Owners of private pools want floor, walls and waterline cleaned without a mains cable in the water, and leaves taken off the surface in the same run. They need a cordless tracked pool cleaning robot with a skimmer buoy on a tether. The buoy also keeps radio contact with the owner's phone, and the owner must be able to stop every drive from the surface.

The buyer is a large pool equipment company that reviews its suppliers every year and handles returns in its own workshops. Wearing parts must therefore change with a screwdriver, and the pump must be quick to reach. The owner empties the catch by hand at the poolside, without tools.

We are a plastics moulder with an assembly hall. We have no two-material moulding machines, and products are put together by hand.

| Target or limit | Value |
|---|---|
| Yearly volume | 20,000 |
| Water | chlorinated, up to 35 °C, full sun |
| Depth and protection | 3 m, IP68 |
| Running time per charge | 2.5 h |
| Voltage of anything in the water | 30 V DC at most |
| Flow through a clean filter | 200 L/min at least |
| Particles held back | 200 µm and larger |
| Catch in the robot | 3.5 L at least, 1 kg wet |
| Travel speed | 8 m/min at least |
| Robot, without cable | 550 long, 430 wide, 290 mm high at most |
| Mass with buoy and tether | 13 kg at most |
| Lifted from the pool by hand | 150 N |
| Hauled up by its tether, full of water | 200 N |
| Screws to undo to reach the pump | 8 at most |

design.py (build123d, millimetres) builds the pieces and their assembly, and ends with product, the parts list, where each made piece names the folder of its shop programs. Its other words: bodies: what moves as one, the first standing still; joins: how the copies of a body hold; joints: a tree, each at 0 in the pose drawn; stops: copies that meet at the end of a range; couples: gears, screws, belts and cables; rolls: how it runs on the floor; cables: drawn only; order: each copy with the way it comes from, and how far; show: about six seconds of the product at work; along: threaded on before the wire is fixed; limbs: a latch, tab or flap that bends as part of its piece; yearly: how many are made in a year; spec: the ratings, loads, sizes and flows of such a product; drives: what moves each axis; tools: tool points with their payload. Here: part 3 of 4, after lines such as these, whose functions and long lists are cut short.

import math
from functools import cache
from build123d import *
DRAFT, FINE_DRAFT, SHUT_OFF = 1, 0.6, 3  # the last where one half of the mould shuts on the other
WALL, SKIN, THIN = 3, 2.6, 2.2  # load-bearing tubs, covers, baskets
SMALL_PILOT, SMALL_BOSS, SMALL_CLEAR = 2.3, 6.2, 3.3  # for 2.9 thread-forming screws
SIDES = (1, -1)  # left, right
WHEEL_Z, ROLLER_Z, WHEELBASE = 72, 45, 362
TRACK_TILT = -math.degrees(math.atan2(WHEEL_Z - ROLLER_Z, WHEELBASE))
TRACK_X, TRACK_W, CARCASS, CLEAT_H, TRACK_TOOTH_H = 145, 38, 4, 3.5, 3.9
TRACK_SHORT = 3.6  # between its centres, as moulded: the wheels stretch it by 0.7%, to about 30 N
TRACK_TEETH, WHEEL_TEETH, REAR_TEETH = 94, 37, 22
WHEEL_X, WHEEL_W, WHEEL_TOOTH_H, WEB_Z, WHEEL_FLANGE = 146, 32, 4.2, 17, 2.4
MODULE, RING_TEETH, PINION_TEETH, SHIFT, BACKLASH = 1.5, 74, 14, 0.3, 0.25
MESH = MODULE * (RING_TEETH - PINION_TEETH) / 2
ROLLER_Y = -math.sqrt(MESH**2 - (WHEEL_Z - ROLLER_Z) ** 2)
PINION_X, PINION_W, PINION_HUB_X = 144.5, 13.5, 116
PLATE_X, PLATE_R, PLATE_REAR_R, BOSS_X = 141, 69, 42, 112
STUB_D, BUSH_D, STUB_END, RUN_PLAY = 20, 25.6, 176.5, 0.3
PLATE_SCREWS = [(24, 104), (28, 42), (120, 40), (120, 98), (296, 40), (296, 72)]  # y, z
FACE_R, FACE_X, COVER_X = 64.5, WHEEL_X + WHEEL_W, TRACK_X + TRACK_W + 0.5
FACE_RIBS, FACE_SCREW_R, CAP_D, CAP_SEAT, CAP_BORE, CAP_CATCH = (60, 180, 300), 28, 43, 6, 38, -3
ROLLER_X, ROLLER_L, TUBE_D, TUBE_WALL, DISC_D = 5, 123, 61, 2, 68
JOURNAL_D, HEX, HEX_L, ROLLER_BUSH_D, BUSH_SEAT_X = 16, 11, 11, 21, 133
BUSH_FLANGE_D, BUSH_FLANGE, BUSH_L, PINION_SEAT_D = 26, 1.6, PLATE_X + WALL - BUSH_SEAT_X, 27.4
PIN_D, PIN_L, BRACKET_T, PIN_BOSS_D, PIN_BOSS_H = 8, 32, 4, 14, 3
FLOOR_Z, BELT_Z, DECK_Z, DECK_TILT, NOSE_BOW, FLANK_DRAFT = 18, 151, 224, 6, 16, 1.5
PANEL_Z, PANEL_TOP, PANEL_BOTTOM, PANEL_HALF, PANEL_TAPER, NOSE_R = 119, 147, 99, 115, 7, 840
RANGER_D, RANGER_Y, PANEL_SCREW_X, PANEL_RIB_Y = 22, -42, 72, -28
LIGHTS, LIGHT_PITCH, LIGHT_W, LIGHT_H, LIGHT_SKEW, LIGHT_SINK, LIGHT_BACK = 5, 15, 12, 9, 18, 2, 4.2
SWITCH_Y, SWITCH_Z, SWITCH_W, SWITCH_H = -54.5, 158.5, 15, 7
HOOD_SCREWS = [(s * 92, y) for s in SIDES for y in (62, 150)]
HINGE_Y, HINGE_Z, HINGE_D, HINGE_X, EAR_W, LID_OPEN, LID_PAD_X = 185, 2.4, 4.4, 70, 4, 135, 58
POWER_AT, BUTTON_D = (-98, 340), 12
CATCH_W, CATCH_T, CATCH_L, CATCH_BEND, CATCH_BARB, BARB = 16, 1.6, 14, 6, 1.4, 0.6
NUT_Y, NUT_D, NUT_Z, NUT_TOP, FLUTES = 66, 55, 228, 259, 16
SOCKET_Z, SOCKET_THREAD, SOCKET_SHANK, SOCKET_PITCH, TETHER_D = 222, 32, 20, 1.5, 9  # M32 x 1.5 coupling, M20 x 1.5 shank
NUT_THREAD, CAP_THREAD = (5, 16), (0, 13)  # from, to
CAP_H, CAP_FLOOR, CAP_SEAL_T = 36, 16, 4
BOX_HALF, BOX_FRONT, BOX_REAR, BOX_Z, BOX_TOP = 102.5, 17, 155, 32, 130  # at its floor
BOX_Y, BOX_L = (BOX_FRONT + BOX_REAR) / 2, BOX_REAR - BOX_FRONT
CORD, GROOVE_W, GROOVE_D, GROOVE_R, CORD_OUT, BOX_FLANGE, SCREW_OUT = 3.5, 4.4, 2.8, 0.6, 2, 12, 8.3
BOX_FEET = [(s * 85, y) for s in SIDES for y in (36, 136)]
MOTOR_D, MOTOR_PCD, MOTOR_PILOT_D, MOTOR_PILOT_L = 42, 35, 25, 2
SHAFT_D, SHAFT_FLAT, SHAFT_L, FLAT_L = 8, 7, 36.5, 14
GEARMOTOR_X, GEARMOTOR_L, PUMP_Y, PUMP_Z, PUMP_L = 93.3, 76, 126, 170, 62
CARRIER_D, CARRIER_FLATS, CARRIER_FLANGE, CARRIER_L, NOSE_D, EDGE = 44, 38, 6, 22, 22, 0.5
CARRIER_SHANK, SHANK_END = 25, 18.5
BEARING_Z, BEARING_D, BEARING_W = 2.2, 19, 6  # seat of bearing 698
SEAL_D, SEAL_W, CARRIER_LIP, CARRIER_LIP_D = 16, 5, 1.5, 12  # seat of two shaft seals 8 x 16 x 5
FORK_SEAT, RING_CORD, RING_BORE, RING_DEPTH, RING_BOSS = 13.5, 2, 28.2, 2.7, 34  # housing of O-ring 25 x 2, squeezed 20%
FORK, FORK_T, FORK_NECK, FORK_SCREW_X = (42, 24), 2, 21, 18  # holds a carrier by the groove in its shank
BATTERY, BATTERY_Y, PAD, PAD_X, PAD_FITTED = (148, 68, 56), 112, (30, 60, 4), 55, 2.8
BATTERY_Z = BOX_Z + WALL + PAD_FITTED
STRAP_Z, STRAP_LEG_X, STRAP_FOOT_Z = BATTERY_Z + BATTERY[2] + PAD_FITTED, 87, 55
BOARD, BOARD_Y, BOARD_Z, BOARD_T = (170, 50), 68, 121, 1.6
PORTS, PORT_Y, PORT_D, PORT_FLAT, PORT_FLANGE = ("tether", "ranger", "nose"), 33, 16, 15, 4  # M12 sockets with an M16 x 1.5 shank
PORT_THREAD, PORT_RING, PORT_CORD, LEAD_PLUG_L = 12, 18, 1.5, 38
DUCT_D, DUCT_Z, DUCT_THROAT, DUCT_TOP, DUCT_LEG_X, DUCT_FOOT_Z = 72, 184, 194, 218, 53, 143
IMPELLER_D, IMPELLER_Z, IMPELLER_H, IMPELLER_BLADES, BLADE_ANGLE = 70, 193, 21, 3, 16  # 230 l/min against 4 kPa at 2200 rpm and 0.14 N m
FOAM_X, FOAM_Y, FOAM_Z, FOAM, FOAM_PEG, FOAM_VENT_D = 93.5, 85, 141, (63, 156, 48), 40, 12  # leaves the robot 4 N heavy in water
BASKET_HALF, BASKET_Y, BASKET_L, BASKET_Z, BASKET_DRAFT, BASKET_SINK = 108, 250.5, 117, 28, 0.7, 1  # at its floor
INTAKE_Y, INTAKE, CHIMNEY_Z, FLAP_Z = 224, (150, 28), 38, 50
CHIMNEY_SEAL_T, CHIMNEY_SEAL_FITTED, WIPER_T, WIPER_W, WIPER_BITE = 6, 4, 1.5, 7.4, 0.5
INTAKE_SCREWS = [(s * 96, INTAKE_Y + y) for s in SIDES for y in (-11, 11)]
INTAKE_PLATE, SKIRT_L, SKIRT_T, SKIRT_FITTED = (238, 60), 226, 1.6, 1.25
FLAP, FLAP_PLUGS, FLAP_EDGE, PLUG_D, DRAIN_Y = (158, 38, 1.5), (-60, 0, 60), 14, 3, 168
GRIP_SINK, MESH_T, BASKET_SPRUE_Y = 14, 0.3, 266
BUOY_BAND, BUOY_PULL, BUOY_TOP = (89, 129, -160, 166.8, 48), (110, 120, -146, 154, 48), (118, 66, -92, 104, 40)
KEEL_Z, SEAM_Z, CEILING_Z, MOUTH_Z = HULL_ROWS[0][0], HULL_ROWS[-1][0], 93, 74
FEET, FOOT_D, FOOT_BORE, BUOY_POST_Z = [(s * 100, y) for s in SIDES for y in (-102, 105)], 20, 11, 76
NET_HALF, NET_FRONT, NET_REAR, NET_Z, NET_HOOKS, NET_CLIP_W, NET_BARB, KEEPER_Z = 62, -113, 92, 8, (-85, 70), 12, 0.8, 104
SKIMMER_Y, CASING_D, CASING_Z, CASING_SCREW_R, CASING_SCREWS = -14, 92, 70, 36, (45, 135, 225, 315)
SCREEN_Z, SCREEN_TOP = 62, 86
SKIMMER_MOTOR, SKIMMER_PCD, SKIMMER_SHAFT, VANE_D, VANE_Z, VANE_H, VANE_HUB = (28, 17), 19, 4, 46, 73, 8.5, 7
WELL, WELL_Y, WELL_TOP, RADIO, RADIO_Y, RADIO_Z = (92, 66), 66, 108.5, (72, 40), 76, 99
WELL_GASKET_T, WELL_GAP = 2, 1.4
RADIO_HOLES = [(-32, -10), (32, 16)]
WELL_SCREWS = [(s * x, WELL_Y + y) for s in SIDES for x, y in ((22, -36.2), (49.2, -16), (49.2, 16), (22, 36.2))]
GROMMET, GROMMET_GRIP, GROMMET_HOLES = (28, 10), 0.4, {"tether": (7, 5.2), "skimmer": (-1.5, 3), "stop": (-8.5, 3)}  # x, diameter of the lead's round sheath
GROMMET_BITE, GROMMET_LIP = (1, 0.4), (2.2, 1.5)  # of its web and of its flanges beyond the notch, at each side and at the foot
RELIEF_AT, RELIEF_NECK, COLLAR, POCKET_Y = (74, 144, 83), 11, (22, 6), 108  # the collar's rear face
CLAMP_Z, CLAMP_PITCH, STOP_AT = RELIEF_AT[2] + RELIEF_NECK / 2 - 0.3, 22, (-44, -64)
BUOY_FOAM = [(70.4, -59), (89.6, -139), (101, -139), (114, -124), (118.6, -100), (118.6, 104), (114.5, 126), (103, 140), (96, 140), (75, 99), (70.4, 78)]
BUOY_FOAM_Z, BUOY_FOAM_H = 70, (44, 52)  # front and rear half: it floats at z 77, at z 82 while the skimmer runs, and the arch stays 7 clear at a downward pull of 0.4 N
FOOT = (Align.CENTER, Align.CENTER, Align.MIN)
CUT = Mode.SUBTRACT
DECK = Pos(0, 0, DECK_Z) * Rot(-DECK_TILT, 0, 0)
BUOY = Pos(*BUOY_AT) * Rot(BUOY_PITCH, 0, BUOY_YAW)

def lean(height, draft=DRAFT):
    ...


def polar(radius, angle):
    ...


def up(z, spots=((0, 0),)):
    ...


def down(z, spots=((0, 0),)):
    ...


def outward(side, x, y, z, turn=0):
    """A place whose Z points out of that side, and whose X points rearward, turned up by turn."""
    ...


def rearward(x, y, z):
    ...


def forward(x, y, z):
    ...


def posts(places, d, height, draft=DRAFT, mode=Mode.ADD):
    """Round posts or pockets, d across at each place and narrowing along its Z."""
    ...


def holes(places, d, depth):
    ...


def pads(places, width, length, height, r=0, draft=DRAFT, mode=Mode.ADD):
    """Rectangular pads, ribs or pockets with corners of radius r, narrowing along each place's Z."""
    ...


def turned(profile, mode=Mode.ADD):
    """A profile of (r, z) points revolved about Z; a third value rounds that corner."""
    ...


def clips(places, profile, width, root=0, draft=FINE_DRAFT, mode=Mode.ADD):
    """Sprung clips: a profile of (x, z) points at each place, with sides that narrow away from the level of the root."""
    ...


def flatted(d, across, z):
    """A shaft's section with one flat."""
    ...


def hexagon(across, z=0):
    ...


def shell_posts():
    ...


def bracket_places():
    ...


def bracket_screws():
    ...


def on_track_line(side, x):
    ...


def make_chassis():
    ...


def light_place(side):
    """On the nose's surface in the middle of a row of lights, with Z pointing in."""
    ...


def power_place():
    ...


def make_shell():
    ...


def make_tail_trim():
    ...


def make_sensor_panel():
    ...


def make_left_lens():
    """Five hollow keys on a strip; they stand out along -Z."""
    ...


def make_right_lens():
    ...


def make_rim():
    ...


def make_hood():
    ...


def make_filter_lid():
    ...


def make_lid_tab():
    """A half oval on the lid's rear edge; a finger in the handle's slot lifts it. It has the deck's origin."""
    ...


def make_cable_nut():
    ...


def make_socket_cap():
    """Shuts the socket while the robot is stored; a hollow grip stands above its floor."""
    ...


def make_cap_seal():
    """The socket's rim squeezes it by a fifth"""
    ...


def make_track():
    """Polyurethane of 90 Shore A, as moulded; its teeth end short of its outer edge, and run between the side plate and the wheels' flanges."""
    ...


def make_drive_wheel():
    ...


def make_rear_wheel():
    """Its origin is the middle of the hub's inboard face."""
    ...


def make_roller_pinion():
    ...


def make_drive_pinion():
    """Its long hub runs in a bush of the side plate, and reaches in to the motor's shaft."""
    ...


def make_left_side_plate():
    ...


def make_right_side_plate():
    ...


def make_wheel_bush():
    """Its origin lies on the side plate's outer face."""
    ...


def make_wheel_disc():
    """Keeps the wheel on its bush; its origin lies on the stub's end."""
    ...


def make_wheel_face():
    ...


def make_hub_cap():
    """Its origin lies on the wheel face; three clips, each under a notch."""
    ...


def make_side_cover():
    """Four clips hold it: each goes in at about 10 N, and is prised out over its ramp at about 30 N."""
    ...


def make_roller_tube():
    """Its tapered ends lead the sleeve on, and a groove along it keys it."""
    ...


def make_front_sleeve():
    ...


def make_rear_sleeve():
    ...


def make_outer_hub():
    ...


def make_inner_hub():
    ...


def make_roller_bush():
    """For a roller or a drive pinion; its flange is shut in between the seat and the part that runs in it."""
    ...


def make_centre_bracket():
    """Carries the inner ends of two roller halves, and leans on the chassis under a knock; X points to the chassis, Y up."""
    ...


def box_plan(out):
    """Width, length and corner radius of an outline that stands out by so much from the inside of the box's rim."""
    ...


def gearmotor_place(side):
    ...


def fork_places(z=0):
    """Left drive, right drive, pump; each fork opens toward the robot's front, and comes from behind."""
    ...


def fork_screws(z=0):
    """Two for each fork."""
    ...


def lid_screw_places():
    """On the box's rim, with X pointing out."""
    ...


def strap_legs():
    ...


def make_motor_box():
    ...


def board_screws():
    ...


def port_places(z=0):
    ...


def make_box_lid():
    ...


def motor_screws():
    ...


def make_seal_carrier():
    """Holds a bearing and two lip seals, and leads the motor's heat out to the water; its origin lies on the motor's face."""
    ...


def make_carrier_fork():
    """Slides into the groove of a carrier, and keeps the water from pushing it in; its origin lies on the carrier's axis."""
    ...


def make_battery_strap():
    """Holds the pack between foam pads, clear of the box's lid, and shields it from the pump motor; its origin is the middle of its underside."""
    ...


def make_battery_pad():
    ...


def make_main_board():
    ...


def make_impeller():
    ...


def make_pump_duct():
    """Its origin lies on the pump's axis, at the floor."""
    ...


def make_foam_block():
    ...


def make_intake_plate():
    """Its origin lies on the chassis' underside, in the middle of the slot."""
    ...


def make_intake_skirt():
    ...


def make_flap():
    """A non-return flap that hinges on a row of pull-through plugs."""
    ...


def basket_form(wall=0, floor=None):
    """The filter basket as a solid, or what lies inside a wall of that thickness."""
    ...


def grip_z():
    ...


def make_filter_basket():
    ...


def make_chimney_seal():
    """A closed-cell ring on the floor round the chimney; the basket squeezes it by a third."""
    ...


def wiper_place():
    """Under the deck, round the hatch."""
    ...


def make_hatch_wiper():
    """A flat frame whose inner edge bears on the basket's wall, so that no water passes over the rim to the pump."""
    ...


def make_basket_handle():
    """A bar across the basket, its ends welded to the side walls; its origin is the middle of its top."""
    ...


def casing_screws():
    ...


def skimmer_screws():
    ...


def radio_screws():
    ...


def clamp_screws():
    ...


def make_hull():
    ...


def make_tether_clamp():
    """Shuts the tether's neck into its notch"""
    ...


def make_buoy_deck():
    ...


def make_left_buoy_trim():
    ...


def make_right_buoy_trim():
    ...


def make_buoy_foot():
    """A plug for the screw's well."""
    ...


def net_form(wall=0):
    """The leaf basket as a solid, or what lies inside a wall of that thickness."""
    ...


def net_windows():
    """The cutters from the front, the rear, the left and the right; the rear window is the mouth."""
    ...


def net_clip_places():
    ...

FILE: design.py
def make_leaf_basket():
    with BuildPart() as basket:
        add(net_form())
        add([net_form(THIN), *net_windows()], mode=CUT)
        pads(up(NET_Z, [(s * 29.5, -57) for s in SIDES]), 48, 88, THIN, 1.5, 0, CUT)
        pads(up(NET_Z, [(s * 29.5, 38) for s in SIDES]), 48, 72, THIN, 1.5, 0, CUT)
        clip = [(-2, CEILING_Z - 0.5), (0, CEILING_Z - 0.5), (2.2, KEEPER_Z - 0.05), (2.25 + NET_BARB, KEEPER_Z + 0.45), (2.25 + NET_BARB, KEEPER_Z + 0.9), (1.6, KEEPER_Z + 3.4), (0.8, KEEPER_Z + 3.4), (0.5, KEEPER_Z)]
        clips(net_clip_places(), clip, NET_CLIP_W, CEILING_Z, SHUT_OFF)  # each pair lets go at a pull of about 35 N
    return basket.part


def make_skimmer_casing():
    """Its origin lies on the pump's axis, at the level of the buoy's feet."""
    r, spots = CASING_D / 2, [polar(CASING_SCREW_R, angle) for angle in CASING_SCREWS]
    with BuildPart() as casing:
        turned([(17, CASING_Z + 1), (18.2, CASING_Z), (r - 3, CASING_Z), (r - 0.5, CASING_Z + 2.5), (r, CEILING_Z), (r - THIN + 0.2, CEILING_Z), (r - 2.6, CASING_Z + 3.5),
                (r - 4, CASING_Z + THIN), (17.1, CASING_Z + THIN)])
        pads([Rot(0, 0, angle) * Pos(0, 0, CASING_Z) for angle in (0, 60, 120)], 37.5, 2.2, THIN, 0, 3)  # guard
        posts(up(CASING_Z + THIN, spots), 10.4, CEILING_Z - CASING_Z - THIN, FINE_DRAFT)  # wells of its screws
        posts(up(CASING_Z, spots), 6.4, CEILING_Z - CASING_Z - THIN, FINE_DRAFT, CUT)
        holes(down(CEILING_Z, spots), SMALL_CLEAR, THIN)
    return casing.part


def make_skimmer_impeller():
    """A disc with six swept-back vanes beneath it"""
    height = VANE_H
    with BuildPart() as impeller:
        posts(down(height), VANE_D, 2, 2)
        posts(down(height - 2), SKIMMER_SHAFT + 5, VANE_HUB - 2)
        pads([Rot(0, 0, 60 * k) * Pos(14.5, 0, height - 2) * Rot(180, 0, 25) for k in range(6)], 15, 1.6, height - 2)
        extrude(flatted(SKIMMER_SHAFT - 0.08, SKIMMER_SHAFT - 0.58, 0), height, mode=CUT)
    return impeller.part


def well_cover_sketch():
    with BuildSketch() as shape:
        RectangleRounded(WELL[0], WELL[1], 5)
        with Locations(*[(x, y - WELL_Y) for x, y in WELL_SCREWS]):
            Circle(5)
            Circle(SMALL_CLEAR / 2, mode=CUT)
    return shape.sketch


def make_well_lid():
    with BuildPart() as lid:
        extrude(well_cover_sketch(), SKIN)
    return lid.part


def make_well_gasket():
    with BuildPart() as gasket:
        pads(up(0), *WELL, WELL_GASKET_T, 5, 0)
        pads(up(0), WELL[0] - 8, WELL[1] - 8, WELL_GASKET_T, 3, 0, CUT)
    return gasket.part


def make_grommet():
    """Seals three sheathed leads in the notch of the well; Z lies along them"""
    # Each hole is slit to the top with a knife, so that a lead goes in with its plug on; the slits close, and are left out
    width, height = GROMMET
    with BuildPart() as grommet:
        for z, thickness, (side, foot) in ((-1.4, 2.8, GROMMET_BITE), (-2.9, 1.5, GROMMET_LIP), (1.4, 1.5, GROMMET_LIP)):
            with BuildSketch(Plane.XY.offset(z)):
                half = width / 2 + side
                Polygon((-half, 0), (lean(height, 4) - half, -height - foot), (half - lean(height, 4), -height - foot), (half, 0), align=None)
            extrude(amount=thickness)
        for x, d in GROMMET_HOLES.values():
            holes(up(-3, [(x, -height / 2)]), d - GROMMET_GRIP, 6)
    return grommet.part


def make_radio_board():
    with BuildPart() as board:
        pads(up(0), *RADIO, BOARD_T, 0, 0)
        holes(up(0, RADIO_HOLES), 3.2, BOARD_T)
    return board.part


def make_buoy_foam():
    """A slab at the waterline, as long as its float and thicker behind, where the tether pulls; turned over, it fits the other float"""
    front, rear = (height / 2 for height in BUOY_FOAM_H)
    with BuildSketch() as plan:
        Polygon(*BUOY_FOAM, align=None)
    with BuildPart() as foam:
        extrude(plan.sketch, rear, both=True, taper=DRAFT)
        pads(up(front, [(0, -100)]) + down(-front, [(0, -100)]), 300, 200, rear - front, 0, -30, CUT)
        posts(up(0, FEET[:2]) + down(0, FEET[:2]), FOOT_BORE + 2.7, rear, -FINE_DRAFT, CUT)
    return foam.part


# ---------------------------------------------------------------- bought parts

def cross_recess(top, size):
    pads([down(top)[0] * Rot(0, 0, turn) for turn in (0, 90)], size, size / 4.5, size / 2.6, 0, 0, CUT)


@cache
def tapping_screw(d, length):
    with BuildPart() as screw:
        turned([(0, -length), (0.1 * d, -length), (d / 2, 0.8 * d - length), (d / 2, 0), (0.94 * d, 0), (0.94 * d, 0.48 * d), (0.62 * d, 0.83 * d), (0, 0.83 * d)])
        cross_recess(0.83 * d, d)
    return screw.part


@cache
def pan_screw(d, length):
    with BuildPart() as screw:
        turned([(0, -length), (0.39 * d, -length), (d / 2, 0.12 * d - length), (d / 2, 0), (d, 0), (d, 0.35 * d), (0.6 * d, 0.78 * d), (0, 0.78 * d)])
        cross_recess(0.78 * d, d)
    return screw.part


def countersunk_screw(d, length):
    with BuildPart() as screw:
        turned([(0, -length), (0.4 * d, -length), (d / 2, 0.1 * d - length), (d / 2, -0.62 * d), (1.12 * d, 0), (0, 0)])
        extrude(hexagon(2), -1.3, mode=CUT)
    return screw.part


def lock_nut(d, across, height):
    with BuildPart() as nut:
        extrude(hexagon(across), height)
        holes(up(0), d, height)
    return nut.part


def ring(outer, inner, height):
    with BuildPart() as part:
        posts(up(0), outer, height, 0)
        holes(up(0), inner, height)
    return part.part


def motor_case(steps):
    """A motor of 42 with a pilot of 25 and four M3 on a circle of 35; steps are (diameter, length) from its face back."""
    with BuildPart() as case:
        z = 0
        for d, length in steps:
            posts(down(z), d, length, 0)
            z -= length
        posts(up(0), MOTOR_PILOT_D - 0.03, MOTOR_PILOT_L, 0)
        holes(down(0, motor_screws()), 3, 6)
        holes(down(MOTOR_PILOT_L), SHAFT_D + 0.1, 20 + MOTOR_PILOT_L)
    return case.part


def motor_shaft():
    """A slip fit in the bearing; its end is chamfered and its flat ramped, to spare the seals' lips."""
    r, start = SHAFT_D / 2 - 0.01, SHAFT_L - FLAT_L
    with BuildPart() as shaft:
        turned([(0, -19.9), (r, -19.9), (r, SHAFT_L - 1), (r - 0.5, SHAFT_L), (0, SHAFT_L)])
        with BuildSketch(Plane.XZ):
            Polygon((r, start - 1.7), (r, SHAFT_L), (SHAFT_FLAT - r, SHAFT_L), (SHAFT_FLAT - r, start), align=None)
        extrude(amount=r, both=True, mode=CUT)
        holes(down(SHAFT_L), 4, 9)
    return shaft.part


def lip_seal():
    """Its lip points along Z, toward the water."""
    r = SEAL_D / 2
    with BuildPart() as seal:
        turned([(3.99, 3.2), (5, 1.8), (4.6, 0), (r, 0), (r, SEAL_W), (r - 1, SEAL_W), (r - 1, 1.2), (5.8, 1.2), (5.9, 4.4), (4.6, 4.4), (3.99, 3.7)][::-1])
    return seal.part


def round_ring(bore, cord):
    with BuildPart() as seal:
        Torus((bore + cord) / 2, cord / 2)
    return seal.part


def battery_pack():
    """24 cells of 18650 size in a sleeve, eight wide and three high."""
    width, length, height = BATTERY
    cell = width / 8
    with BuildPart() as pack:
        with BuildSketch(Plane.XZ):
            with Locations((0, height / 2)):
                with GridLocations(cell, (height - cell) / 2, 8, 3):
                    Circle(cell / 2 - 0.1)
                Rectangle(width - 5, height - 5)
        extrude(amount=length / 2 - 2, both=True)
        for s in SIDES:
            pads([rearward(0, s * (length / 2 - 1) - 1, height / 2)], width, height, 2, 8, 0)
    return pack.part


def desiccant():
    with BuildPart() as pouch:
        pads(up(0), 50, 40, 8, 6, 25)
    return pouch.part


def o_ring():
    width, length, r = box_plan(CORD_OUT + GROOVE_W / 2)
    with BuildSketch() as path:
        RectangleRounded(width, length, r)
    with BuildPart() as seal:
        with BuildSketch(Plane(path.wire() @ 0, z_dir=path.wire() % 0)):
            Circle(CORD / 2)
        sweep(path=path.wire())
    return seal.part


def box_port():
    """An M12 panel socket, potted inside, with the groove of its O-ring under the flange."""
    top, groove = PORT_FLANGE + 10, (PORT_RING + PORT_CORD) / 2
    with BuildPart() as port:
        turned([(0, -13), (6.5, -13), (6.5, -9), (PORT_D / 2, -9), (PORT_D / 2, 0), (groove - 1, 0), (groove - 1, 1.2), (groove + 1, 1.2), (groove + 1, 0), (12, 0), (12, PORT_FLANGE),
                (PORT_THREAD / 2, PORT_FLANGE), (PORT_THREAD / 2, top), (4.2, top), (4.2, top - 8), (0, top - 8)])
        with Locations((PORT_FLAT - PORT_D / 2, 0, 0)):
            Box(2, PORT_D, 10, align=(Align.MIN, Align.CENTER, Align.MAX), mode=CUT)
    return port.part


def lead_plug():
    """An M12 plug moulded on its lead, as one with its coupling nut; it has the socket's origin"""
    top, r = PORT_FLANGE + 10, PORT_THREAD / 2
    with BuildPart() as plug:
        turned([(0, top - 7.5), (4.1, top - 7.5), (4.1, top), (r, top), (r, top - 8), (7.4, top - 8), (7.4, top + 4), (6.5, top + 5), (6.5, LEAD_PLUG_L - 8), (4, LEAD_PLUG_L), (0, LEAD_PLUG_L)])
    return plug.part


def ranger():
    """Its face lies on z = 0, its body behind it."""
    with BuildPart() as sensor:
        turned([(0, -0.8), (8, -0.5), (RANGER_D / 2 - 0.6, 0), (RANGER_D / 2 - 0.05, 0.6), (RANGER_D / 2 - 0.05, 5.2), (14, 5.2), (14, 7.2), (10, 7.2), (10, 19), (0, 19)])
    return sensor.part

def water_switch():
    """A prism between two electrodes; its face lies on z = 0, its body behind it."""
    with BuildPart() as switch:
        pads(up(0), SWITCH_W - 0.1, SWITCH_H - 0.1, 13, SWITCH_H / 2 - 0.15, 0)
        posts(down(0), 4.4, 1.4, 25)
        posts(down(0, [(s * 4.8, 0) for s in SIDES]), 2, 0.6, 0)
    return switch.part


def light_strip():
    with BuildPart() as strip:
        pads(up(0), LIGHTS * LIGHT_PITCH, LIGHT_H + 3, 5, 1.5, 0)
    return strip.part


def tether_socket():
    """Its back is moulded on to its lead, as it lies in the water too."""
    with BuildPart() as socket:
        turned([(0, -26), (4.5, -26), (8, -20), (8, -12), (SOCKET_SHANK / 2, -12), (SOCKET_SHANK / 2, 0), (19, 0), (19, 3), (SOCKET_THREAD / 2, 3), (SOCKET_THREAD / 2, 21), (11, 21), (11, 8), (0, 8)])
        pads(up(8, [(10.3, 0)]), 1.6, 3, 13, 0, 0)  # key
    return socket.part


def tether_plug():
    top = NUT_TOP - SOCKET_Z
    with BuildPart() as plug:
        turned([(0, 8.2), (10.9, 8.2), (10.9, 21), (14.2, 21), (14.2, top - SKIN), (9.8, top - SKIN), (9.8, top + 0.6), (TETHER_D / 2 - 1, top + 0.6), (TETHER_D / 2 - 1, top - 14), (0, top - 14)])
        pads(up(8, [(10.3, 0)]), 2, 3.3, 13, 0, 0, CUT)
    return plug.part


TETHER_WAY = [(1, 68, 300), (12, 72, 336), (41, 87, 364), (89, 128, 376), (139, 203, 373), (184, 320, 374), (213, 427, 393), (227, 481, 430), (233, 493, 471), (233, 486, 508)]


def tether():
    """The cable, with the strain relief that is moulded on to its aramid core at the buoy's end."""
    relief = BUOY * rearward(*RELIEF_AT)
    on_relief = lambda z: (relief * Pos(0, 0, z)).position
    way = [(0, NUT_Y, NUT_TOP + 0.6), *TETHER_WAY, (BUOY * Pos(RELIEF_AT[0], RELIEF_AT[1] + 54, RELIEF_AT[2] - 26)).position]
    with BuildPart() as cable:
        with BuildLine() as path:
            rise = Spline(*way, tangents=[(0, 0, 1), Plane(BUOY).z_dir], tangent_scalars=(1, 1))
            TangentArc(rise @ 1, on_relief(28), tangent=rise % 1)
        with BuildSketch(Pos(*way[0])):
            Circle(TETHER_D / 2)
        sweep(path=path.line)
        posts(down(NUT_TOP + 3, [(0, NUT_Y)]), TETHER_D - 2, 17, 0)
        posts([relief * Pos(0, 0, -1)], RELIEF_NECK, 30, 0)
        pads([relief * Pos(0, 0, -0.2) * Rot(180, 0, 0)], COLLAR[0], RELIEF_NECK + 0.4, COLLAR[1], 2, 0)
    return cable.part


def filter_mesh():
    with BuildPart() as mesh:
        add(basket_form(THIN, 8))
        add([basket_form(THIN + MESH_T, 7), Pos(0, BASKET_Y, 172) * Box(300, 200, 60, align=FOOT, mode=Mode.PRIVATE)], mode=CUT)
    return mesh.part


def leaf_mesh():
    with BuildPart() as mesh:
        add(net_form(THIN))
        add(net_form(THIN + MESH_T), mode=CUT)
        pads([rearward(0, NET_REAR - 12, 50)], 140, 100, 20, 0, 0, CUT)
        pads(up(85), 140, 250, 20, 0, 0, CUT)
    return mesh.part


def pump_screen():
    """A strainer cup pushed on to the casing: leaves stay outside it, in the basket."""
    r, neck = CASING_D / 2, CASING_Z + 4
    wall = [(0, SCREEN_Z + MESH_T), (r - 4, SCREEN_Z + MESH_T), (r - 0.6, SCREEN_Z + 3.5), (r - 0.49, neck), (r - 0.2, SCREEN_TOP)]
    with BuildPart() as screen:
        turned([(x + MESH_T * (x > 0), z - MESH_T * (z < neck)) for x, z in wall] + wall[::-1])
    return screen.part


def skimmer_motor():
    with BuildPart() as motor:
        posts(up(0), *SKIMMER_MOTOR, 0)
        holes(up(0, [(s * SKIMMER_PCD / 2, 0) for s in SIDES]), 3, 5)
        holes(up(0), SKIMMER_SHAFT + 0.1, 12)
    return motor.part


def skimmer_shaft():
    shoulder = VANE_Z + VANE_H - CEILING_Z - SKIN
    with BuildPart() as shaft:
        posts(up(shoulder), SKIMMER_SHAFT, 11.9 - shoulder, 0)
        extrude(flatted(SKIMMER_SHAFT, SKIMMER_SHAFT - 0.5, shoulder), -VANE_HUB)
    return shaft.part


def stop_button():
    with BuildPart() as button:
        turned([(0, -14), (BUTTON_D / 2, -14), (BUTTON_D / 2, 0), (8.5, 0), (8, 1.5), (5.5, 1.5), (5, 2.5), (0, 2.8)])
    return button.part


def power_button():
    """It comes from inside, up to its shoulder, and a round bezel nut holds it; the deck's top lies on z = 0."""
    with BuildPart() as button:
        turned([(0, -18), (6, -18), (8, -SKIN - 3), (8, -SKIN), (BUTTON_D / 2, -SKIN), (BUTTON_D / 2, 2.5), (4.5, 2.5), (4, 3.2), (0, 3.4)])
    return button.part


def dowel():
    with BuildPart() as pin:
        turned([(0, 0), (0.4 * PIN_D, 0), (PIN_D / 2, 0.8), (PIN_D / 2, PIN_L - 0.8), (0.4 * PIN_D, PIN_L), (0, PIN_L)])
    return pin.part


# ---------------------------------------------------------------- assembly

RATIO = RING_TEETH / PINION_TEETH


def pinion_turn(y, z, teeth_on=0):
    """The turn of a pinion at (y, z) that meshes with the ring."""
    toward = math.degrees(math.atan2(z - WHEEL_Z, y))
    return (toward + (TRACK_TILT - toward) * RATIO) % (360 / PINION_TEETH) + teeth_on * 360 / PINION_TEETH


def roller_places(x):
    """Front left, front right, rear left, rear right."""
    front = [outward(side, x, ROLLER_Y, ROLLER_Z, pinion_turn(ROLLER_Y, ROLLER_Z, teeth_on)) for side, teeth_on in zip(SIDES, (6, 13))]
    return front + [outward(side, x, WHEELBASE, ROLLER_Z, TRACK_TILT + 180 / REAR_TEETH) for side in SIDES]


def carrier_places(z=0):
    """Left drive, right drive, pump."""
    return [place * Pos(0, 0, z) for place in (*(gearmotor_place(side) for side in SIDES), Pos(0, PUMP_Y, PUMP_Z))]


def drive_places(x):
    return [outward(side, x, MESH, WHEEL_Z, pinion_turn(MESH, WHEEL_Z)) for side in SIDES]


def wheel_places(x):
    return [on_track_line(side, x) for side in SIDES]


def on_buoy(places):
    return [BUOY * place for place in places]


def placed(piece, places):
    return [place * piece for place in places]


CAP_AT = (-157, 120, 172)  # on a lanyard too short to let it reach the track

if __name__ == "__main__":
    flap, medium, long, small = make_flap(), tapping_screw(3.5, 13), tapping_screw(3.5, 16), tapping_screw(2.9, 9.5)
    roof, port, plug = CEILING_Z + SKIN, box_port(), lead_plug()
    assembly = Compound(children=[
        make_chassis(),  # Chassis-1
        make_shell(),  # Shell-1
        make_tail_trim(),  # Tail trim-1
        *placed(long, [down(z - WALL, [(x, y)])[0] for x, y, z, _ in shell_posts()]),  # Shell screw
        make_sensor_panel(),  # Sensor panel-1
        *placed(long, [rearward(s * PANEL_SCREW_X, PANEL_RIB_Y + 3, PANEL_Z) for s in SIDES]),  # Panel screw
        rearward(0, RANGER_Y, PANEL_Z) * ranger(),  # Ranger-1
        rearward(0, SWITCH_Y, SWITCH_Z) * water_switch(),  # Water switch-1
        light_place(1) * Pos(0, 0, LIGHT_BACK) * make_left_lens(),  # Left lens-1
        light_place(-1) * Pos(0, 0, LIGHT_BACK) * make_right_lens(),  # Right lens-1
        *placed(light_strip(), [light_place(side) * Pos(0, 0, LIGHT_BACK + 1.6) for side in SIDES]),  # Light strip
        DECK * make_rim(),  # Rim-1
        DECK * make_hood(),  # Hood-1
        *placed(medium, [DECK * place for place in down(-SKIN, HOOD_SCREWS)]),  # Hood screw
        DECK * make_filter_lid(),  # Filter lid-1
        DECK * make_lid_tab(),  # Lid tab-1
        wiper_place() * make_hatch_wiper(),  # Hatch wiper-1
        power_place() * power_button(),  # Power button-1
        power_place() * ring(17, BUTTON_D, 2.5),  # Bezel nut-1
        Pos(0, NUT_Y, SOCKET_Z) * tether_socket(),  # Tether socket-1
        Pos(0, NUT_Y, SOCKET_Z - SKIN - 6) * lock_nut(SOCKET_SHANK, 26, 6),  # Socket nut-1
        Pos(0, NUT_Y, SOCKET_Z) * tether_plug(),  # Tether plug-1
        Pos(0, NUT_Y, NUT_Z) * make_cable_nut(),  # Cable nut-1
        Pos(*CAP_AT) * make_socket_cap(),  # Socket cap-1
        Pos(*CAP_AT) * Pos(0, 0, CAP_FLOOR - CAP_SEAL_T) * make_cap_seal(),  # Cap seal-1
        tether(),  # Tether-1
        on_track_line(1, PLATE_X) * make_left_side_plate(),  # Left side plate-1
        on_track_line(-1, PLATE_X) * make_right_side_plate(),  # Right side plate-1
        *placed(long, [outward(side, PLATE_X + WALL, y, z) for side in SIDES for y, z in PLATE_SCREWS]),  # Plate screw
        *placed(make_track(), [place * Pos(TRACK_SHORT / 2, 0) for place in wheel_places(TRACK_X)]),  # Track
        *placed(make_wheel_bush(), wheel_places(PLATE_X + WALL)),  # Wheel bush
        *placed(make_drive_wheel(), wheel_places(WHEEL_X)),  # Drive wheel
        *placed(make_wheel_disc(), wheel_places(STUB_END)),  # Wheel disc
        *placed(tapping_screw(4.2, 16), wheel_places(STUB_END + 2.5)),  # Wheel screw
        *placed(make_wheel_face(), wheel_places(FACE_X)),  # Wheel face
        *placed(medium, [wheel * place for wheel in wheel_places(WHEEL_X) for place in down(WEB_Z, [polar(FACE_SCREW_R, angle) for angle in FACE_RIBS])]),  # Face screw
        *placed(make_hub_cap(), wheel_places(FACE_X + CAP_SEAT)),  # Hub cap
        *placed(make_side_cover(), wheel_places(COVER_X)),  # Side cover
        *placed(make_drive_pinion(), drive_places(PINION_X)),  # Drive pinion
        *placed(make_roller_pinion(), roller_places(PINION_X)[:2]),  # Roller pinion
        *placed(make_rear_wheel(), roller_places(PINION_X)[2:]),  # Rear wheel
        *placed(medium, roller_places(PINION_X + PINION_W)),  # Roller screw
        *placed(make_roller_tube(), roller_places(ROLLER_X)),  # Roller tube
        *placed(make_front_sleeve(), roller_places(ROLLER_X)[:2]),  # Front sleeve
        *placed(make_rear_sleeve(), roller_places(ROLLER_X)[2:]),  # Rear sleeve
        *placed(make_outer_hub(), roller_places(ROLLER_X + ROLLER_L)),  # Outer hub
        *placed(make_inner_hub(), [place * Rot(180, 0, 0) for place in roller_places(ROLLER_X)]),  # Inner hub
        *placed(make_roller_bush(), roller_places(BUSH_SEAT_X) + [place * Rot(180, 0, 0) for place in drive_places(PLATE_X + WALL - BUSH_FLANGE)]),  # Roller bush
        *placed(make_centre_bracket(), bracket_places()),  # Centre bracket
        *placed(dowel(), [place * Pos(0, 0, -PIN_L / 2) for place in bracket_places()]),  # Roller pin
        *placed(medium, down(FLOOR_Z - WALL, bracket_screws())),  # Bracket screw
        make_motor_box(),  # Motor box-1
        *placed(medium, down(FLOOR_Z, BOX_FEET)),  # Box screw
        Pos(0, BOX_Y, BOX_TOP - GROOVE_D / 2) * o_ring(),  # Box seal-1
        make_box_lid(),  # Box lid-1
        *placed(medium, [place * Pos(0, 0, WALL) for place in lid_screw_places()]),  # Lid screw
        *placed(motor_case([(MOTOR_D, 30), (38, 38), (32, GEARMOTOR_L - 68)]), carrier_places()[:2]),  # Gearmotor
        *placed(motor_shaft(), drive_places(GEARMOTOR_X)),  # Gearmotor shaft
        carrier_places()[2] * motor_case([(MOTOR_D, PUMP_L - 10), (38, 10)]),  # Pump motor-1
        carrier_places()[2] * motor_shaft(),  # Pump shaft-1
        *placed(make_seal_carrier(), carrier_places()),  # Seal carrier
        *placed(countersunk_screw(3, 10), [carrier * place for carrier in carrier_places() for place in up(CARRIER_FLANGE - 0.05, motor_screws())]),  # Motor screw
        *placed(ring(BEARING_D, 12, BEARING_W), carrier_places(BEARING_Z)),  # Bearing outer ring
        *placed(ring(11.5, SHAFT_D, BEARING_W), carrier_places(BEARING_Z)),  # Bearing inner ring
        *placed(lip_seal(), [place * Pos(0, 0, z) for place in carrier_places(CARRIER_L - CARRIER_LIP - SEAL_W) for z in (0, -SEAL_W - 0.5)]),  # Lip seal
        *placed(round_ring(CARRIER_SHANK, RING_CORD), carrier_places(FORK_SEAT - RING_DEPTH / 2)),  # Carrier ring
        *placed(make_carrier_fork(), fork_places()),  # Carrier fork
        *placed(tapping_screw(2.9, 6.5), fork_screws(FORK_T)),  # Fork screw
        *placed(pan_screw(4, 10), carrier_places(SHAFT_L + WALL)),  # Shaft screw
        *placed(make_battery_pad(), [Pos(s * PAD_X, BATTERY_Y, z - (PAD_FITTED + PAD[2]) / 2) for z in (BATTERY_Z, STRAP_Z) for s in SIDES]),  # Battery pad
        Pos(0, BATTERY_Y, STRAP_Z) * make_battery_strap(),  # Battery strap-1
        *placed(medium, up(STRAP_FOOT_Z + WALL, strap_legs())),  # Strap screw
        Pos(0, BATTERY_Y, BATTERY_Z) * battery_pack(),  # Battery-1
        forward(0, BATTERY_Y - BATTERY[1] / 2, BATTERY_Z + BATTERY[2] / 2) * desiccant(),  # Desiccant-1
        Pos(0, BOARD_Y, BOARD_Z) * Rot(0, 180, 0) * make_main_board(),  # Main board-1
        *placed(small, down(BOARD_Z - BOARD_T, board_screws())),  # Board screw
        port_places()[0] * port,  # Tether port-1
        port_places()[1] * port,  # Ranger port-1
        port_places()[2] * port,  # Nose port-1
        *placed(round_ring(PORT_RING, PORT_CORD), port_places(0.6)),  # Port ring
        *placed(lock_nut(PORT_D, 19, 3), port_places(-WALL - 3)),  # Port nut
        port_places()[0] * plug,  # Tether lead plug-1
        port_places()[1] * plug,  # Ranger lead plug-1
        port_places()[2] * plug,  # Nose lead plug-1
        Pos(0, PUMP_Y, IMPELLER_Z) * make_impeller(),  # Impeller-1
        Pos(0, PUMP_Y) * make_pump_duct(),  # Pump duct-1
        *placed(medium, up(DUCT_FOOT_Z + WALL, [(s * DUCT_LEG_X, PUMP_Y) for s in SIDES])),  # Duct screw
        *placed(make_foam_block(), [Pos(s * FOAM_X, FOAM_Y, FOAM_Z) * Rot(0, 0, 90 - 90 * s) for s in SIDES]),  # Foam block
        Pos(0, INTAKE_Y, FLOOR_Z) * make_intake_plate(),  # Intake plate-1
        *placed(make_intake_skirt(), [Pos(0, INTAKE_Y, FLOOR_Z) * Rot(0, 0, turn) * Pos(0, INTAKE_PLATE[1] / 2) for turn in (0, 180)]),  # Intake skirt
        *placed(medium, down(FLOOR_Z - SKIRT_FITTED - SKIN, INTAKE_SCREWS)),  # Intake screw
        Pos(0, DRAIN_Y, FLOOR_Z) * flap,  # Flap-1
        Pos(0, INTAKE_Y - 1, FLAP_Z) * Rot(0, 180, 0) * flap,  # Flap-2
        Pos(0, INTAKE_Y, FLOOR_Z + WALL - (CHIMNEY_SEAL_T - CHIMNEY_SEAL_FITTED) / 2) * make_chimney_seal(),  # Chimney seal-1
        make_filter_basket(),  # Filter basket-1
        filter_mesh(),  # Filter mesh-1
        Pos(0, BASKET_Y, grip_z()) * make_basket_handle(),  # Basket handle-1
        BUOY * make_hull(),  # Hull-1
        BUOY * make_buoy_deck(),  # Buoy deck-1
        BUOY * make_left_buoy_trim(),  # Left buoy trim-1
        BUOY * make_right_buoy_trim(),  # Right buoy trim-1
        *placed(long, on_buoy(down(BUOY_POST_Z - WALL, FEET))),  # Deck screw
        *placed(make_buoy_foot(), on_buoy(up(0, FEET))),  # Buoy foot
        *placed(make_buoy_foam(), on_buoy(up(BUOY_FOAM_Z) + [Pos(0, 0, BUOY_FOAM_Z) * Rot(0, 180, 0)])),  # Buoy foam
        BUOY * Pos(RELIEF_AT[0], clamp_screws()[0][1], CLAMP_Z) * make_tether_clamp(),  # Tether clamp-1
        *placed(medium, on_buoy(up(CLAMP_Z + WALL, clamp_screws()))),  # Clamp screw
        BUOY * make_leaf_basket(),  # Leaf basket-1
        BUOY * leaf_mesh(),  # Leaf mesh-1
        BUOY * Pos(0, SKIMMER_Y) * make_skimmer_casing(),  # Skimmer casing-1
        *placed(small, on_buoy(down(CEILING_Z - THIN, casing_screws()))),  # Casing screw
        BUOY * Pos(0, SKIMMER_Y) * pump_screen(),  # Pump screen-1
        BUOY * Pos(0, SKIMMER_Y, VANE_Z) * make_skimmer_impeller(),  # Skimmer impeller-1
        BUOY * Pos(0, SKIMMER_Y, roof) * skimmer_motor(),  # Skimmer motor-1
        BUOY * Pos(0, SKIMMER_Y, roof) * skimmer_shaft(),  # Skimmer shaft-1
        *placed(pan_screw(3, 6), on_buoy(down(CEILING_Z, skimmer_screws()))),  # Skimmer screw
        BUOY * Pos(0, RADIO_Y, RADIO_Z) * Rot(0, 0, 180) * make_radio_board(),  # Radio board-1
        *placed(small, on_buoy(up(RADIO_Z + BOARD_T, radio_screws()))),  # Radio screw
        BUOY * forward(0, WELL_Y - WELL[1] / 2 + 1.4, WELL_TOP) * make_grommet(),  # Grommet-1
        BUOY * Pos(0, WELL_Y, WELL_TOP - (WELL_GASKET_T - WELL_GAP) / 2) * make_well_gasket(),  # Well gasket-1
        BUOY * Pos(0, WELL_Y, WELL_TOP + WELL_GAP) * make_well_lid(),  # Well lid-1
        *placed(tapping_screw(2.9, 13), on_buoy(up(WELL_TOP + WELL_GAP + SKIN, WELL_SCREWS))),  # Well screw
        BUOY * Pos(*STOP_AT, BUOY_TOP[0]) * stop_button(),  # Stop button-1
        BUOY * Pos(*STOP_AT, BUOY_TOP[0] - SKIN - 2.5) * lock_nut(BUTTON_D, 15, 2.5),  # Button nut-1
    ])


# ---------------------------------------------------------------- product

WHITE, GREY, DARK, TEAL, BLACK = "#f1f1f1 plastic", "#6f6f6f plastic", "#3c3c3c plastic", "#10a39a plastic", "black plastic"
STEEL, RUBBER, BLUE = "stainless steel", "#6b6b6b rubber", "#3d9ad9 plastic"
MADE = {
    "Chassis": ("ASA", "#e6e6e6 plastic"), "Shell": ("ASA", WHITE), "Tail trim": ("ASA", TEAL), "Sensor panel": ("ASA", DARK), "Left lens": ("PC", TEAL), "Right lens": ("PC", TEAL),
    "Rim": ("ASA", "#979797 plastic"), "Hood": ("ASA", WHITE), "Filter lid": ("PC", "#70787c plastic"), "Cable nut": ("acetal (POM)", GREY), "Socket cap": ("PP", DARK),
    "Cap seal": ("rubber EPDM", "black rubber"), "Lid tab": ("ASA", TEAL), "Hatch wiper": ("rubber EPDM", "black rubber"), "Chimney seal": ("foam", "black foam"),
    "Left side plate": ("PP-GF30", "#d2d2d2 plastic"), "Right side plate": ("PP-GF30", "#d2d2d2 plastic"), "Track": ("TPU", RUBBER), "Wheel bush": ("HDPE", WHITE),
    "Drive wheel": ("acetal (POM)", DARK), "Wheel disc": ("acetal (POM)", GREY), "Wheel face": ("ASA", WHITE), "Hub cap": ("ASA", GREY), "Side cover": ("ASA", WHITE),
    "Drive pinion": ("acetal (POM)", WHITE), "Roller pinion": ("acetal (POM)", WHITE), "Rear wheel": ("acetal (POM)", DARK), "Roller tube": ("ASA", GREY),
    "Front sleeve": ("rubber EPDM", RUBBER), "Rear sleeve": ("rubber EPDM", RUBBER),
    "Outer hub": ("acetal (POM)", TEAL), "Inner hub": ("acetal (POM)", TEAL), "Roller bush": ("HDPE", WHITE), "Centre bracket": ("PP-GF30", "#b4b4b4 plastic"),
    "Motor box": ("PP-GF30", BLACK), "Box lid": ("PP-GF30", BLACK), "Seal carrier": ("phosphor bronze", "phosphor bronze"), "Carrier fork": ("stainless steel 316", STEEL), "Battery strap": ("PP-GF30", BLACK),
    "Battery pad": ("foam", "black foam"), "Main board": ("FR4", "green"), "Impeller": ("PA6-GF30", BLACK), "Pump duct": ("PP", DARK), "Foam block": ("foam", "white foam"),
    "Intake plate": ("ASA", DARK), "Intake skirt": ("rubber EPDM", "black rubber"), "Flap": ("rubber EPDM", "black rubber"),
    "Filter basket": ("PP", WHITE), "Basket handle": ("PP", WHITE), "Hull": ("ASA", GREY), "Buoy deck": ("ASA", WHITE),
    "Left buoy trim": ("ASA", TEAL), "Right buoy trim": ("ASA", TEAL),
    "Buoy foot": ("TPE", "#b8b8b8 rubber"), "Buoy foam": ("foam", "white foam"), "Leaf basket": ("PP", TEAL), "Skimmer casing": ("ASA", GREY),
    "Skimmer impeller": ("acetal (POM)", DARK), "Radio board": ("FR4", "green"), "Grommet": ("rubber EPDM", "black rubber"), "Well gasket": ("foam", "black foam"),
    "Well lid": ("ASA", GREY), "Tether clamp": ("ASA", GREY),
}
SCREWS = {  # all A4 stainless
    "TAPPING 3.5x16": ["Shell", "Panel", "Plate", "Deck"], "TAPPING 3.5x13": ["Hood", "Face", "Roller", "Bracket", "Box", "Lid", "Strap", "Duct", "Intake", "Clamp"],
    "TAPPING 4.2x16": ["Wheel"], "TAPPING 2.9x9.5": ["Board", "Casing", "Radio"], "TAPPING 2.9x13": ["Well"], "TAPPING 2.9x6.5": ["Fork"],
    "ISO10642 M3x10": ["Motor"], "ISO7045 M4x10": ["Shaft"], "ISO7045 M3x6": ["Skimmer"],
}
# The motors are ordered with long stainless shafts; each is drawn as its case and its shaft
GEARMOTOR = "planetary gear motor 42 mm 24 V 15 W 35:1 with Hall encoder"
PUMP_MOTOR = "brushless motor 42 mm 24 V 60 W with built-in driver"
SKIMMER = "potted submersible brushless motor 28 mm 24 V 6 W with built-in driver and knurled D-shaft"
TETHER = "floating PUR cable 6 x 0.34 mm2, 60 g/m, with aramid core, 5.2 mm inner sheath, foamed outer sheath, moulded IP68 plug and strain relief"


def thread(male, d, pitch, start, end, spot=(0, 0)):
    return {"male": male, "d": d, "pitch": pitch, "from": [*spot, start], "to": [*spot, end]}


def bought(name, material, finish, grams, *threads):
    return {"bought": name, "material": material, "finish": finish, "grams": grams, **({"threads": list(threads)} if threads else {})}


motor_threads = [thread(False, 3, 0.5, 0, -6, spot) for spot in motor_screws()]
shaft_thread = thread(False, 4, 0.7, SHAFT_L, SHAFT_L - 9)
pieces = {name: {"folder": name.lower().replace(" ", "_"), "material": material, "finish": finish} for name, (material, finish) in MADE.items()}
pieces["Cable nut"]["threads"] = [thread(False, SOCKET_THREAD, SOCKET_PITCH, *NUT_THREAD)]
pieces["Socket cap"]["threads"] = [thread(False, SOCKET_THREAD, SOCKET_PITCH, *CAP_THREAD)]
pieces |= {f"{name} screw": {"bought": size, "material": "stainless steel 316", "finish": STEEL} for size, names in SCREWS.items() for name in names}
pieces |= {
    "Roller pin": {"bought": "ISO2338 8x32", "material": "stainless steel 316", "finish": STEEL},
    "Bearing outer ring": {"bought": "BEARING 698"}, "Bearing inner ring": {"bought": "BEARING 698"},
    "Carrier ring": {"bought": f"ORING {CARRIER_SHANK}x{RING_CORD}", "material": "rubber EPDM", "finish": "black rubber"},
    "Port ring": {"bought": f"ORING {PORT_RING}x{PORT_CORD}", "material": "rubber EPDM", "finish": "black rubber"},
    "Port nut": bought("panel nut M16x1.5", "stainless steel 316", STEEL, 3, thread(False, PORT_D, 1.5, 0, 3)),
    "Socket nut": bought("gland lock nut M20x1.5", "PA6", BLACK, 2, thread(False, SOCKET_SHANK, SOCKET_PITCH, 0, 6)),
    "Button nut": bought("panel nut M12x0.75", "PA6", BLACK, 1, thread(False, BUTTON_D, 0.75, 0, 2.5)),
    "Bezel nut": bought("round panel nut M12x0.75", "PA6", WHITE, 1, thread(False, BUTTON_D, 0.75, 0, 2.5)),
    "Lip seal": bought("shaft seal 8x16x5 with stainless spring", "rubber FKM", "black rubber", 2),
    "Box seal": bought("O-ring 215x3.5 EPDM", "rubber EPDM", "black rubber", 8),
    "Gearmotor": bought(GEARMOTOR, "steel", "zinc steel", 420, *motor_threads),
    "Gearmotor shaft": bought(GEARMOTOR, "stainless steel 316", STEEL, 21, shaft_thread),
    "Pump motor": bought(PUMP_MOTOR, "steel", "black paint", 430, *motor_threads),
    "Pump shaft": bought(PUMP_MOTOR, "stainless steel 316", STEEL, 21, shaft_thread),
    "Skimmer motor": bought(SKIMMER, "aluminium 6061-T6", "black paint", 38, *(thread(False, 3, 0.5, 0, 5, (s * SKIMMER_PCD / 2, 0)) for s in SIDES)),
    "Skimmer shaft": bought(SKIMMER, "stainless steel 316", STEEL, 3),
    "Battery": bought("lithium-ion battery pack 6S4P 21.6 V 10.4 Ah with protection board and thermistor", "PVC", "#2d62b8 plastic", 1180),
    "Desiccant": bought("self-adhesive silica gel pouch 8 g", "fabric", "white fabric", 9),
    "Ranger": bought("underwater ultrasonic sensor 5 V IP68", "ABS", TEAL, 14),
    "Water switch": bought("optical out-of-water sensor 5 V IP68", "PC", "#d8d8d8 plastic", 3),
    "Light strip": bought("potted LED strip 5 V 0.3 W IP68", "PC", WHITE, 6),
    "Stop button": bought("latching push button switch 12 mm IP68 36 V 2 A, potted lead", "PA6", TEAL, 4, thread(True, BUTTON_D, 0.75, 0, -9)),
    "Power button": bought("momentary push button switch 12 mm IP68 36 V, potted lead", "PA6", WHITE, 4, thread(True, BUTTON_D, 0.75, -SKIN, 2.5)),
    "Tether socket": bought("panel socket 6-pole IP68 M32, back moulded on to its lead", "PA6-GF30", BLACK, 28, thread(True, SOCKET_THREAD, SOCKET_PITCH, 3, 21), thread(True, SOCKET_SHANK, SOCKET_PITCH, 0, -12)),
    "Tether plug": bought(TETHER, "PA6", BLUE, 18),
    "Tether": bought(TETHER, "TPU", BLUE, 50),
    "Filter mesh": bought("woven filter mesh 180 um", "PP", "#dfe3e0 plastic", 9),
    "Leaf mesh": bought("woven filter mesh 200 um", "PP", "clear", 5),
    "Pump screen": bought("woven strainer cup 92 mm, 0.5 mm mesh", "stainless steel 316", "clear", 9),
}
for name, poles in zip(PORTS, (8, 4, 5)):
    port_threads = thread(True, PORT_D, 1.5, 0, -9), thread(True, PORT_THREAD, 1, PORT_FLANGE, PORT_FLANGE + 10)
    pieces[f"{name.capitalize()} port"] = bought(f"M12 panel socket {poles}-pole IP68, potted, with wires", "stainless steel 316", STEEL, 20, *port_threads)
    pieces[f"{name.capitalize()} lead plug"] = bought(f"M12 plug {poles}-pole IP68, moulded on its lead", "PA6", BLACK, 12, thread(False, PORT_THREAD, 1, PORT_FLANGE + 2, PORT_FLANGE + 10))


def each(name, *numbers):
    return [f"{name}-{n}" for n in numbers]


def run(name, count, set_number=1):
    """The copies of one set, where each set has count of them."""
    return each(name, *range((set_number - 1) * count + 1, set_number * count + 1))


def put(copies, way=None, travel=30, **more):
    step = {"put": [copies] if isinstance(copies, str) else copies, **more}
    return step | {"from": list(way), "travel": travel} if way else step


def axis_of(place, sign=1):
    return tuple(sign * v for v in Plane(place).z_dir)


def group(name, *steps):
    return {"group": name, "steps": list(steps)}


UP, DOWN, AHEAD, BEHIND = (0, 0, 1), (0, 0, -1), (0, -1, 0), (0, 1, 0)
ABOVE_DECK, BELOW_DECK, ABOVE_BUOY, BELOW_BUOY = axis_of(DECK), axis_of(DECK, -1), axis_of(BUOY), axis_of(BUOY, -1)
ROLLER_PIECES = ("Roller tube", "Outer hub", "Inner hub", "Roller screw")
LID_ASIDE = dict.fromkeys(("Filter lid-1", "Lid tab-1"), [0, 140, 40])  # the lid is held out of the way
NAMED_SIDES = ((1, 1, "left"), (2, -1, "right"))


def motor_group(n, motor, shaft):
    """Seals, bearing and shaft all come from the dry side, so that the shaft spreads the lips."""
    out, back = axis_of(carrier_places()[n - 1]), axis_of(carrier_places()[n - 1], -1)
    return group(f"motor {n}", put(f"Seal carrier-{n}"), *(put(seal, back) for seal in run("Lip seal", 2, n)), put([f"Bearing outer ring-{n}", f"Bearing inner ring-{n}"], back),
                 put([motor, shaft], back, 45), put(run("Motor screw", 4, n), out))


def roller_group(n, side, sleeve):
    out = (side, 0, 0)
    return group(f"roller {n}", put(f"Roller tube-{n}"), put(sleeve, out, 130), put(f"Outer hub-{n}", out), put(f"Inner hub-{n}", (-side, 0, 0)))

def running_gear(n, side, name):
    out, back, plate = (side, 0, 0), (-side, 0, 0), f"{name.capitalize()} side plate-1"
    return [
        roller_group(n, side, f"Front sleeve-{n}"), put(f"@roller {n}", out, 170), roller_group(n + 2, side, f"Rear sleeve-{n}"), put(f"@roller {n + 2}", out, 170),
        group(f"{name} plate", put(plate), put(each("Roller bush", n, n + 2), back), put(f"Roller bush-{n + 4}", out)), put(f"@{name} plate", out, 45), put(run("Plate screw", 6, n), out),
        put(f"Wheel bush-{n}", out, 40), put(f"Drive pinion-{n}", out, 60), put(f"Shaft screw-{n}", out, 50),
        put(f"Roller pinion-{n}", out, 40), group(f"{name} track", put(f"Track-{n}"), put(f"Rear wheel-{n}", out, 45)), put(f"@{name} track", out, 45), put(each("Roller screw", n, n + 2), out, 40),
        group(f"{name} wheel", put(f"Drive wheel-{n}"), put(f"Wheel face-{n}", out), put(run("Face screw", 3, n), back, 35)), put(f"@{name} wheel", out, 45),
        put(f"Wheel disc-{n}", out), put(f"Wheel screw-{n}", out), put(f"Hub cap-{n}", out), put(f"Side cover-{n}", out),
    ]


order = [
    put("Chassis-1"), put("Flap-1", DOWN), put(run("Intake skirt", 2), DOWN), put("Intake plate-1", DOWN),
    put(run("Intake screw", 4), DOWN), put("Chimney seal-1", UP, 160),
    group("panel", put("Sensor panel-1"), put("Ranger-1", BEHIND)), put("@panel", AHEAD, 45), put(run("Panel screw", 2), BEHIND),
    motor_group(1, "Gearmotor-1", "Gearmotor shaft-1"), motor_group(2, "Gearmotor-2", "Gearmotor shaft-2"), motor_group(3, "Pump motor-1", "Pump shaft-1"),
    group("box top", put("Box lid-1"), put("@motor 3", DOWN, 110), put("Carrier ring-3", UP), put("Carrier fork-3", BEHIND), put(run("Fork screw", 2, 3), UP),
          put(run("Port ring", 3), UP), put([f"{name.capitalize()} port-1" for name in PORTS], UP), put(run("Port nut", 3), DOWN), put("Main board-1", DOWN), put(run("Board screw", 4), DOWN)),
    group("pack", put("Battery-1"), put(run("Battery pad", 2), DOWN), put(run("Battery pad", 2, 2), UP), put("Desiccant-1", AHEAD)),
    group("motor unit", put("Motor box-1"),
          *(step for n, side, _ in NAMED_SIDES for step in (put(f"@motor {n}", path=[[-32 * side, 0, 0], [0, 0, 90]]), put(f"Carrier ring-{n}", (side, 0, 0)), put(f"Carrier fork-{n}", BEHIND), put(run("Fork screw", 2, n), (side, 0, 0)))),
          put("@pack", UP, 105), put("Battery strap-1", UP, 90), put(run("Strap screw", 2), UP, 100), put("Box seal-1", UP), put("@box top", UP, 45), put(run("Lid screw", len(lid_screw_places())), UP),
          put("Impeller-1", UP), put("Shaft screw-3", UP), put("Pump duct-1", UP, 80), put(run("Duct screw", 2), UP, 100), put(run("Foam block", 2), UP)),
    put("@motor unit", UP, 180), put(run("Box screw", 4), DOWN),
    # The shut and leak-tested unit is wired from outside: the shell lies beside the chassis while its two leads are plugged in
    put([f"{name.capitalize()} lead plug-1" for name in PORTS], UP),
    group("lid", put("Filter lid-1"), put("Lid tab-1", ABOVE_DECK)),
    group("top", put("Shell-1"), put("Tail trim-1", BEHIND, 60), put("Water switch-1", BEHIND), put("Hatch wiper-1", BELOW_DECK, 70), put("Power button-1", BELOW_DECK), put("Bezel nut-1", ABOVE_DECK),
          *(put(copy, axis_of(light_place(side)), 20) for n, side, name in NAMED_SIDES for copy in (f"{name.capitalize()} lens-1", f"Light strip-{n}")),
          put("Tether socket-1", UP), put("Socket nut-1", DOWN), put("@lid", ABOVE_DECK), put("Rim-1", ABOVE_DECK, 40), put("Hood-1", ABOVE_DECK, 40), put(run("Hood screw", 4), BELOW_DECK)),
    *(step for n in (1, 2) for step in (group(f"bracket {n}", put(f"Centre bracket-{n}"), put(f"Roller pin-{n}", (1, 0, 0))), put(f"@bracket {n}", DOWN, 70))),
    put(run("Bracket screw", 4), DOWN),
    *running_gear(*NAMED_SIDES[0]), *running_gear(*NAMED_SIDES[1]),
    put("@top", UP, 80), put(run("Shell screw", 6), DOWN, 190),  # last, as these six screws alone open the robot for service
    group("basket", put("Filter basket-1"), put("Flap-2", UP, 170), put("Filter mesh-1", UP, 180), put("Basket handle-1", UP)),
    put("@basket", UP, 185, aside=LID_ASIDE),
    put("Tether plug-1", UP), put("Cable nut-1", UP, 40), put("Tether-1", in_place="threaded"),  # plug and cable come moulded as one, with the nut captive on them
    group("cap", put("Socket cap-1"), put("Cap seal-1", DOWN)), put("@cap", UP, 100),
    group("hull", put("Hull-1"), put(run("Buoy foam", 2), ABOVE_BUOY, 100), put(["Skimmer motor-1", "Skimmer shaft-1"], ABOVE_BUOY), put(run("Skimmer screw", 2), BELOW_BUOY),
          put("Skimmer impeller-1", BELOW_BUOY), put("Skimmer casing-1", BELOW_BUOY), put(run("Casing screw", len(CASING_SCREWS)), BELOW_BUOY, 40), put("Pump screen-1", BELOW_BUOY),
          put("Radio board-1", ABOVE_BUOY), put(run("Radio screw", 2), ABOVE_BUOY)),
    put("@hull", BELOW_BUOY, 40), put("Tether clamp-1", ABOVE_BUOY), put(run("Clamp screw", 2), ABOVE_BUOY),
    put("Grommet-1", ABOVE_BUOY), put("Well gasket-1", ABOVE_BUOY), put("Well lid-1", ABOVE_BUOY), put(run("Well screw", len(WELL_SCREWS)), ABOVE_BUOY),
    group("deck", put("Buoy deck-1"), put(["Left buoy trim-1", "Right buoy trim-1"], axis_of(BUOY * rearward(0, 0, 0)), 60), put("Stop button-1", ABOVE_BUOY), put("Button nut-1", BELOW_BUOY)),
    put("@deck", ABOVE_BUOY, 45), put(run("Deck screw", 4), BELOW_BUOY, 95), put(run("Buoy foot", 4), BELOW_BUOY),
    group("net", put("Leaf basket-1"), put("Leaf mesh-1", ABOVE_BUOY, 110)), put("@net", BELOW_BUOY, 110),
]

bodies, joints, couples, drives = {"frame": []}, [], [], []
for n, side, name in NAMED_SIDES:
    bodies[f"{name} pinion"] = [f"{piece}-{n}" for piece in ("Drive pinion", "Gearmotor shaft", "Shaft screw", "Bearing inner ring")]
    bodies[f"{name} wheel"] = [f"{piece}-{n}" for piece in ("Drive wheel", "Wheel face", "Hub cap")] + run("Face screw", 3, n)
    bodies[f"{name} front roller"] = [f"{piece}-{n}" for piece in (*ROLLER_PIECES, "Front sleeve", "Roller pinion")]
    bodies[f"{name} rear wheel"] = [f"{piece}-{n + 2}" for piece in ROLLER_PIECES] + [f"Rear sleeve-{n}", f"Rear wheel-{n}"]
    for body, y, z in (("pinion", MESH, WHEEL_Z), ("wheel", 0, WHEEL_Z), ("front roller", ROLLER_Y, ROLLER_Z), ("rear wheel", WHEELBASE, ROLLER_Z)):
        joints.append({"name": f"{name} {body}", "type": "hinge", "on": "frame", "moves": f"{name} {body}", "at": [side * WHEEL_X, y, z], "axis": [1, 0, 0]})
    couples += [
        {"follows": f"{name} pinion", "drive": f"{name} wheel", "ratio": RATIO, "between": [f"Drive pinion-{n}", f"Drive wheel-{n}"]},
        {"follows": f"{name} front roller", "drive": f"{name} wheel", "ratio": RATIO, "between": [f"Roller pinion-{n}", f"Drive wheel-{n}"]},
        {"follows": f"{name} rear wheel", "drive": f"{name} wheel", "between": [f"Rear wheel-{n}", f"Drive wheel-{n}"], "belt": f"Track-{n}"},
    ]
    # 0.65 N m at 132 rpm on 21.6 V from the gearmotor, through 74:14 at 90%
    drives.append({"joint": f"{name} wheel", "by": [f"Gearmotor-{n}", f"Gearmotor shaft-{n}"], "rated": 3, "peak": 7, "speed": 150})
bodies |= {
    "impeller": ["Impeller-1", "Pump shaft-1", "Shaft screw-3", "Bearing inner ring-3"],
    "skimmer": ["Skimmer impeller-1", "Skimmer shaft-1"],
    "lid": ["Filter lid-1", "Lid tab-1"],
    "basket": ["Filter basket-1", "Filter mesh-1", "Basket handle-1", "Flap-2"],
}
joints += [
    {"name": "pump", "type": "hinge", "on": "frame", "moves": "impeller", "at": [0, PUMP_Y, PUMP_Z], "axis": UP},
    {"name": "skimmer", "type": "hinge", "on": "frame", "moves": "skimmer", "at": (BUOY * Pos(0, SKIMMER_Y, CEILING_Z)).position, "axis": ABOVE_BUOY},
    {"name": "lid", "type": "hinge", "on": "frame", "moves": "lid", "at": (DECK * Pos(0, HINGE_Y, HINGE_Z)).position, "axis": [1, 0, 0], "range": [0, LID_OPEN], "after": {"catch": -CATCH_BEND}, "holds_by": "hand"},
    {"name": "basket", "type": "slide", "on": "frame", "moves": "basket", "at": [0, BASKET_Y, BASKET_Z], "axis": UP, "range": [0, 190], "after": {"lid": LID_OPEN}, "comes_out": True, "holds_by": "hand"},
]
